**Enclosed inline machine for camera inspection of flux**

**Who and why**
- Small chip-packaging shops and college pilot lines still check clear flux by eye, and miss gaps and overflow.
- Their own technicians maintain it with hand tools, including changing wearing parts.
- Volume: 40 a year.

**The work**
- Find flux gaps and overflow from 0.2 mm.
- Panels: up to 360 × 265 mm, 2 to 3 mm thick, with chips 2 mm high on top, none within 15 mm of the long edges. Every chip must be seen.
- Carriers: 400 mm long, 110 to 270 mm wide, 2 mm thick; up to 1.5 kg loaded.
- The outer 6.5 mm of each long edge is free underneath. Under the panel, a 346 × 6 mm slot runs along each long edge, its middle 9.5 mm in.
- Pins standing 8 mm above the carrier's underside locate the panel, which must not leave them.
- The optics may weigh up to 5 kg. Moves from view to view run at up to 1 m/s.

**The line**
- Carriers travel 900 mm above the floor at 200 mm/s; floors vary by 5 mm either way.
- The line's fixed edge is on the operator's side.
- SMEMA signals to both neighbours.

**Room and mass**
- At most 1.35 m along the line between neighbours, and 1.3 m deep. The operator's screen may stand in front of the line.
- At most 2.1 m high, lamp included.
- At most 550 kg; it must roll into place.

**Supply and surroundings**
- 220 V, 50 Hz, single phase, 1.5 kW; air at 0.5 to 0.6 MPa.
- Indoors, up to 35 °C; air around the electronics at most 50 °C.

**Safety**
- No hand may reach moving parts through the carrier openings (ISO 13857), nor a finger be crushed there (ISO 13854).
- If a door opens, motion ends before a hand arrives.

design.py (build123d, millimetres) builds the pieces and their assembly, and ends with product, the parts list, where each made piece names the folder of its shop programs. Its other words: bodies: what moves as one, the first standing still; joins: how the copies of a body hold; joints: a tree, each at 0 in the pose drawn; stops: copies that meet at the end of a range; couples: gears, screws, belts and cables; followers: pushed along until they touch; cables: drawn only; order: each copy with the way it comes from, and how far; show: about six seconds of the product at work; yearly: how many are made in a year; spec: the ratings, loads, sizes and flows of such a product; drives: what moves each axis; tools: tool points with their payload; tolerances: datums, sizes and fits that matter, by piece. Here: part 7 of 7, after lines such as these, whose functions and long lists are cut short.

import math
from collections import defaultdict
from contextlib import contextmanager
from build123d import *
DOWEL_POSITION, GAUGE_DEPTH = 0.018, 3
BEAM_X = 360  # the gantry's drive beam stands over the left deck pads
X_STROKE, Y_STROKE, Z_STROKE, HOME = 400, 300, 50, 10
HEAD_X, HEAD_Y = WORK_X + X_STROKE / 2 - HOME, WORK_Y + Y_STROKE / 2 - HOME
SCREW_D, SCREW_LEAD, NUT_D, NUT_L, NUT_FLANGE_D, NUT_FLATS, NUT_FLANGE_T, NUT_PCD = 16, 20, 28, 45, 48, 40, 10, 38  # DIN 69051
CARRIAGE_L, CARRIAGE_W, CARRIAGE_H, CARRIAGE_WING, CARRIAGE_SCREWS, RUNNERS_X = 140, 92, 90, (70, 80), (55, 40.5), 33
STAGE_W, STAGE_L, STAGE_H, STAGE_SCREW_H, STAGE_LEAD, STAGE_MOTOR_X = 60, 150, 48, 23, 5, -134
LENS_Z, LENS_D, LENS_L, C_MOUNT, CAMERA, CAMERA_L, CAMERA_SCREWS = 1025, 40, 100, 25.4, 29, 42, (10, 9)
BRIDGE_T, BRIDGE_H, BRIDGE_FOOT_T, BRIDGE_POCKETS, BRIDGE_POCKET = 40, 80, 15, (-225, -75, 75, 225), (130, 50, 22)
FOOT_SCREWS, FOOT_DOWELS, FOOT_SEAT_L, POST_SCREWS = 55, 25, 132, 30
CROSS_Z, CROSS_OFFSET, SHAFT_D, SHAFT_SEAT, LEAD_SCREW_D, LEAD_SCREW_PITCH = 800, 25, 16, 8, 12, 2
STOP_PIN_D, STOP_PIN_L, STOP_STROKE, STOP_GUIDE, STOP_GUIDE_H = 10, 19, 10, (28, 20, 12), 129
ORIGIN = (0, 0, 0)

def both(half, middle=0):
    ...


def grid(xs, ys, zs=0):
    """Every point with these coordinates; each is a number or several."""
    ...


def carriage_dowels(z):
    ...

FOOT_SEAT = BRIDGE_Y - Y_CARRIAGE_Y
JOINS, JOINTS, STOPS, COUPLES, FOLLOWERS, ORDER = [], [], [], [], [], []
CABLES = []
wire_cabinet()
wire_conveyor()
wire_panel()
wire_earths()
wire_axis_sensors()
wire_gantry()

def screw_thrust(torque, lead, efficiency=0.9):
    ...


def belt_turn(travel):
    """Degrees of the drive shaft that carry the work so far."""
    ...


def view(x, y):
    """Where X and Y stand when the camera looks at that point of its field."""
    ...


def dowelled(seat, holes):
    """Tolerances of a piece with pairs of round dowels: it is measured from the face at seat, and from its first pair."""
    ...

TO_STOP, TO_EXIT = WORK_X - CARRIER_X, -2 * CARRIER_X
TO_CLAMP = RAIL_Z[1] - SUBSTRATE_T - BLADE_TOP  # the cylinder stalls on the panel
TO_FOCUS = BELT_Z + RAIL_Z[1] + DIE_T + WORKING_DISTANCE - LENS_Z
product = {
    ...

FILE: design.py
    "tolerances": {
        "Carriage": dowelled((RUNNERS_X, CARRIAGE_SCREWS[1], CARRIAGE_H), carriage_dowels(CARRIAGE_H - GAUGE_DEPTH)),
        "Z plate": dowelled(ORIGIN, carriage_dowels(GAUGE_DEPTH)),
        "Bridge foot": dowelled(ORIGIN, carriage_dowels(GAUGE_DEPTH) + grid(FOOT_SEAT, both(FOOT_DOWELS), BRIDGE_FOOT_T - GAUGE_DEPTH)),
        "Bridge": dowelled((-BEAM_X, -BRIDGE_H / 2, -BRIDGE_T / 2), grid(both(FOOT_DOWELS, -BEAM_X), GAUGE_DEPTH - BRIDGE_H / 2, -BRIDGE_T / 2)),
    },
    "drives": [
        {"joint": "Y", "by": ["Servo stator-1", "Servo rotor-1"], "rated": screw_thrust(1.27, SCREW_LEAD), "peak": screw_thrust(3.8, SCREW_LEAD), "speed": 1000},
        {"joint": "X", "by": ["Servo stator-2", "Servo rotor-2"], "rated": screw_thrust(1.27, SCREW_LEAD), "peak": screw_thrust(3.8, SCREW_LEAD), "speed": 1000},
        {"joint": "Z", "by": ["Z servo stator-1", "Z servo rotor-1"], "rated": screw_thrust(0.32, STAGE_LEAD), "peak": screw_thrust(0.95, STAGE_LEAD), "speed": 100, "brake": True},
        {"joint": "belts", "by": ["Belt motor stator-1", "Belt motor rotor-1"], "rated": 1, "peak": 1.2, "speed": belt_turn(200)},
        {"joint": "width", "by": ["Width motor stator-1", "Width motor rotor-1"], "rated": screw_thrust(0.3, LEAD_SCREW_PITCH, 0.3), "peak": screw_thrust(0.5, LEAD_SCREW_PITCH, 0.3), "speed": 20},
        {"joint": "lift", "by": ["Lift cylinder-1", "Lift piston-1"], "rated": 400, "peak": 480, "speed": 50},  # at 0.5 and 0.6 MPa
        {"joint": "stop", "by": ["Stop cylinder-1", "Stop piston-1"], "rated": 39, "peak": 47, "speed": 100},
    ],
    "tools": [{"on": "Lens-1", "at": [HEAD_X, HEAD_Y, LENS_Z], "payload_kg": 5}],  # the Z slide's rating, taken at the lens
    # Supply rails
    #   220 V, 16 A, in 1.5 mm2: gland, isolator, breaker, filter; then computer, monitor, both supplies, the servo drives' logic, and by two contactors in series their power stages
    #   24 V, 10 A, Power supply-1: safety relay, IO module, axis board, sensors, valves, strobe board, camera, tower, both fans (terminal strip)
    #   24 V, 10 A, Power supply-2, by the contactors' third poles, in 1.5 mm2: stepper drives, and by a 1 A fuse of the strip the Z brake
    #   Earth: from the cord by the isolator's earth terminal to the strip's, and from these to plate, frame, deck, side skins, button panel, guard posts, roof and console; a strap to each steel door;
    #     front and rear skin by a serrated washer; motors by their cables
    #   Air, 0.5 to 0.6 MPa, outside the left skin: shut-off valve, filter regulator, dump valve, two 5/2 valves; a hose to the pressure display
    # Loads and inputs
    #   Motion: the computer's motion card, by an 8 mm cable to the axis board; pulse, direction and encoder return from there to each drive (100 kHz at 1 m/s)
    #   Y motor and encoder: Servo drive-1 (9 A peak), 7 and 5 mm cables through the deck
    #   X motor and encoder: Servo drive-2, the same through the Y chain
    #   Z motor, brake and encoder: Servo drive-3 and its brake output, 6 and 5 mm cables through both chains
    #   Belt and width motors: Stepper drive-1 and -2, 6 mm cables through the deck's rear hole
    #   Limit and home sensors: three to a Sensor hub on each axis, one trunk from each to the axis board, which also reads the width sensor
    #   Three carrier sensors, reed switches, buttons, pressure display, tower, valves: IO module
    #   Camera: network cable to the computer, supply and position trigger from the axis board; lights: strobe board, channels 1 and 2, on the same trigger
    #   Line: ready, board available and fail (SMEMA) from the IO module to Line socket-1, upstream, and -2, downstream; results by the network socket
    #   Stop button and four door switches: safety relay, which has the servo drives brake at once (30 ms) and vents the air, and drops both contactors 0.2 s later;
    #     it is reset and read by the IO module. Without mains the drives' dynamic brakes stop X and Y
    "cables": CABLES,
    "order": ORDER,
    "show": [
        {"move": {"width": 3, "stop": STOP_STROKE, "Z": Z_STROKE / 2}, "seconds": 0.4},
        {"move": {"carrier": TO_STOP, "belts": belt_turn(TO_STOP), "Y": view(-135, -102)["Y"]}, "seconds": 2.2},  # X and Y move in turn, to spare the mains
        {"move": {"width": 0}, "seconds": 0.2},
        {"move": {"lift": TO_CLAMP, **view(-135, -102)}, "seconds": 0.7},
        {"move": {"Z": TO_FOCUS}, "light": True, "seconds": 0.4},
        {"move": view(135, -102), "seconds": 0.6},
        {"move": view(135, 14), "seconds": 0.4},
        {"move": view(-135, 14), "seconds": 0.6},
        {"move": {"X": 0, "Z": 0, "lift": 0, "stop": 0}, "seconds": 0.7},
        {"move": {"carrier": TO_EXIT, "belts": belt_turn(TO_EXIT), "Y": 0}, "seconds": 1.8},
    ],
    "spec": {
        "grams": 450000,
        "volts": 220,
        "watts": 1500,
        "mates": [["Console hanger-1", "VESA 100"], ["Width motor plate-1", "NEMA 17"], ["Belt motor plate-1", "NEMA 23"]],
    },
}
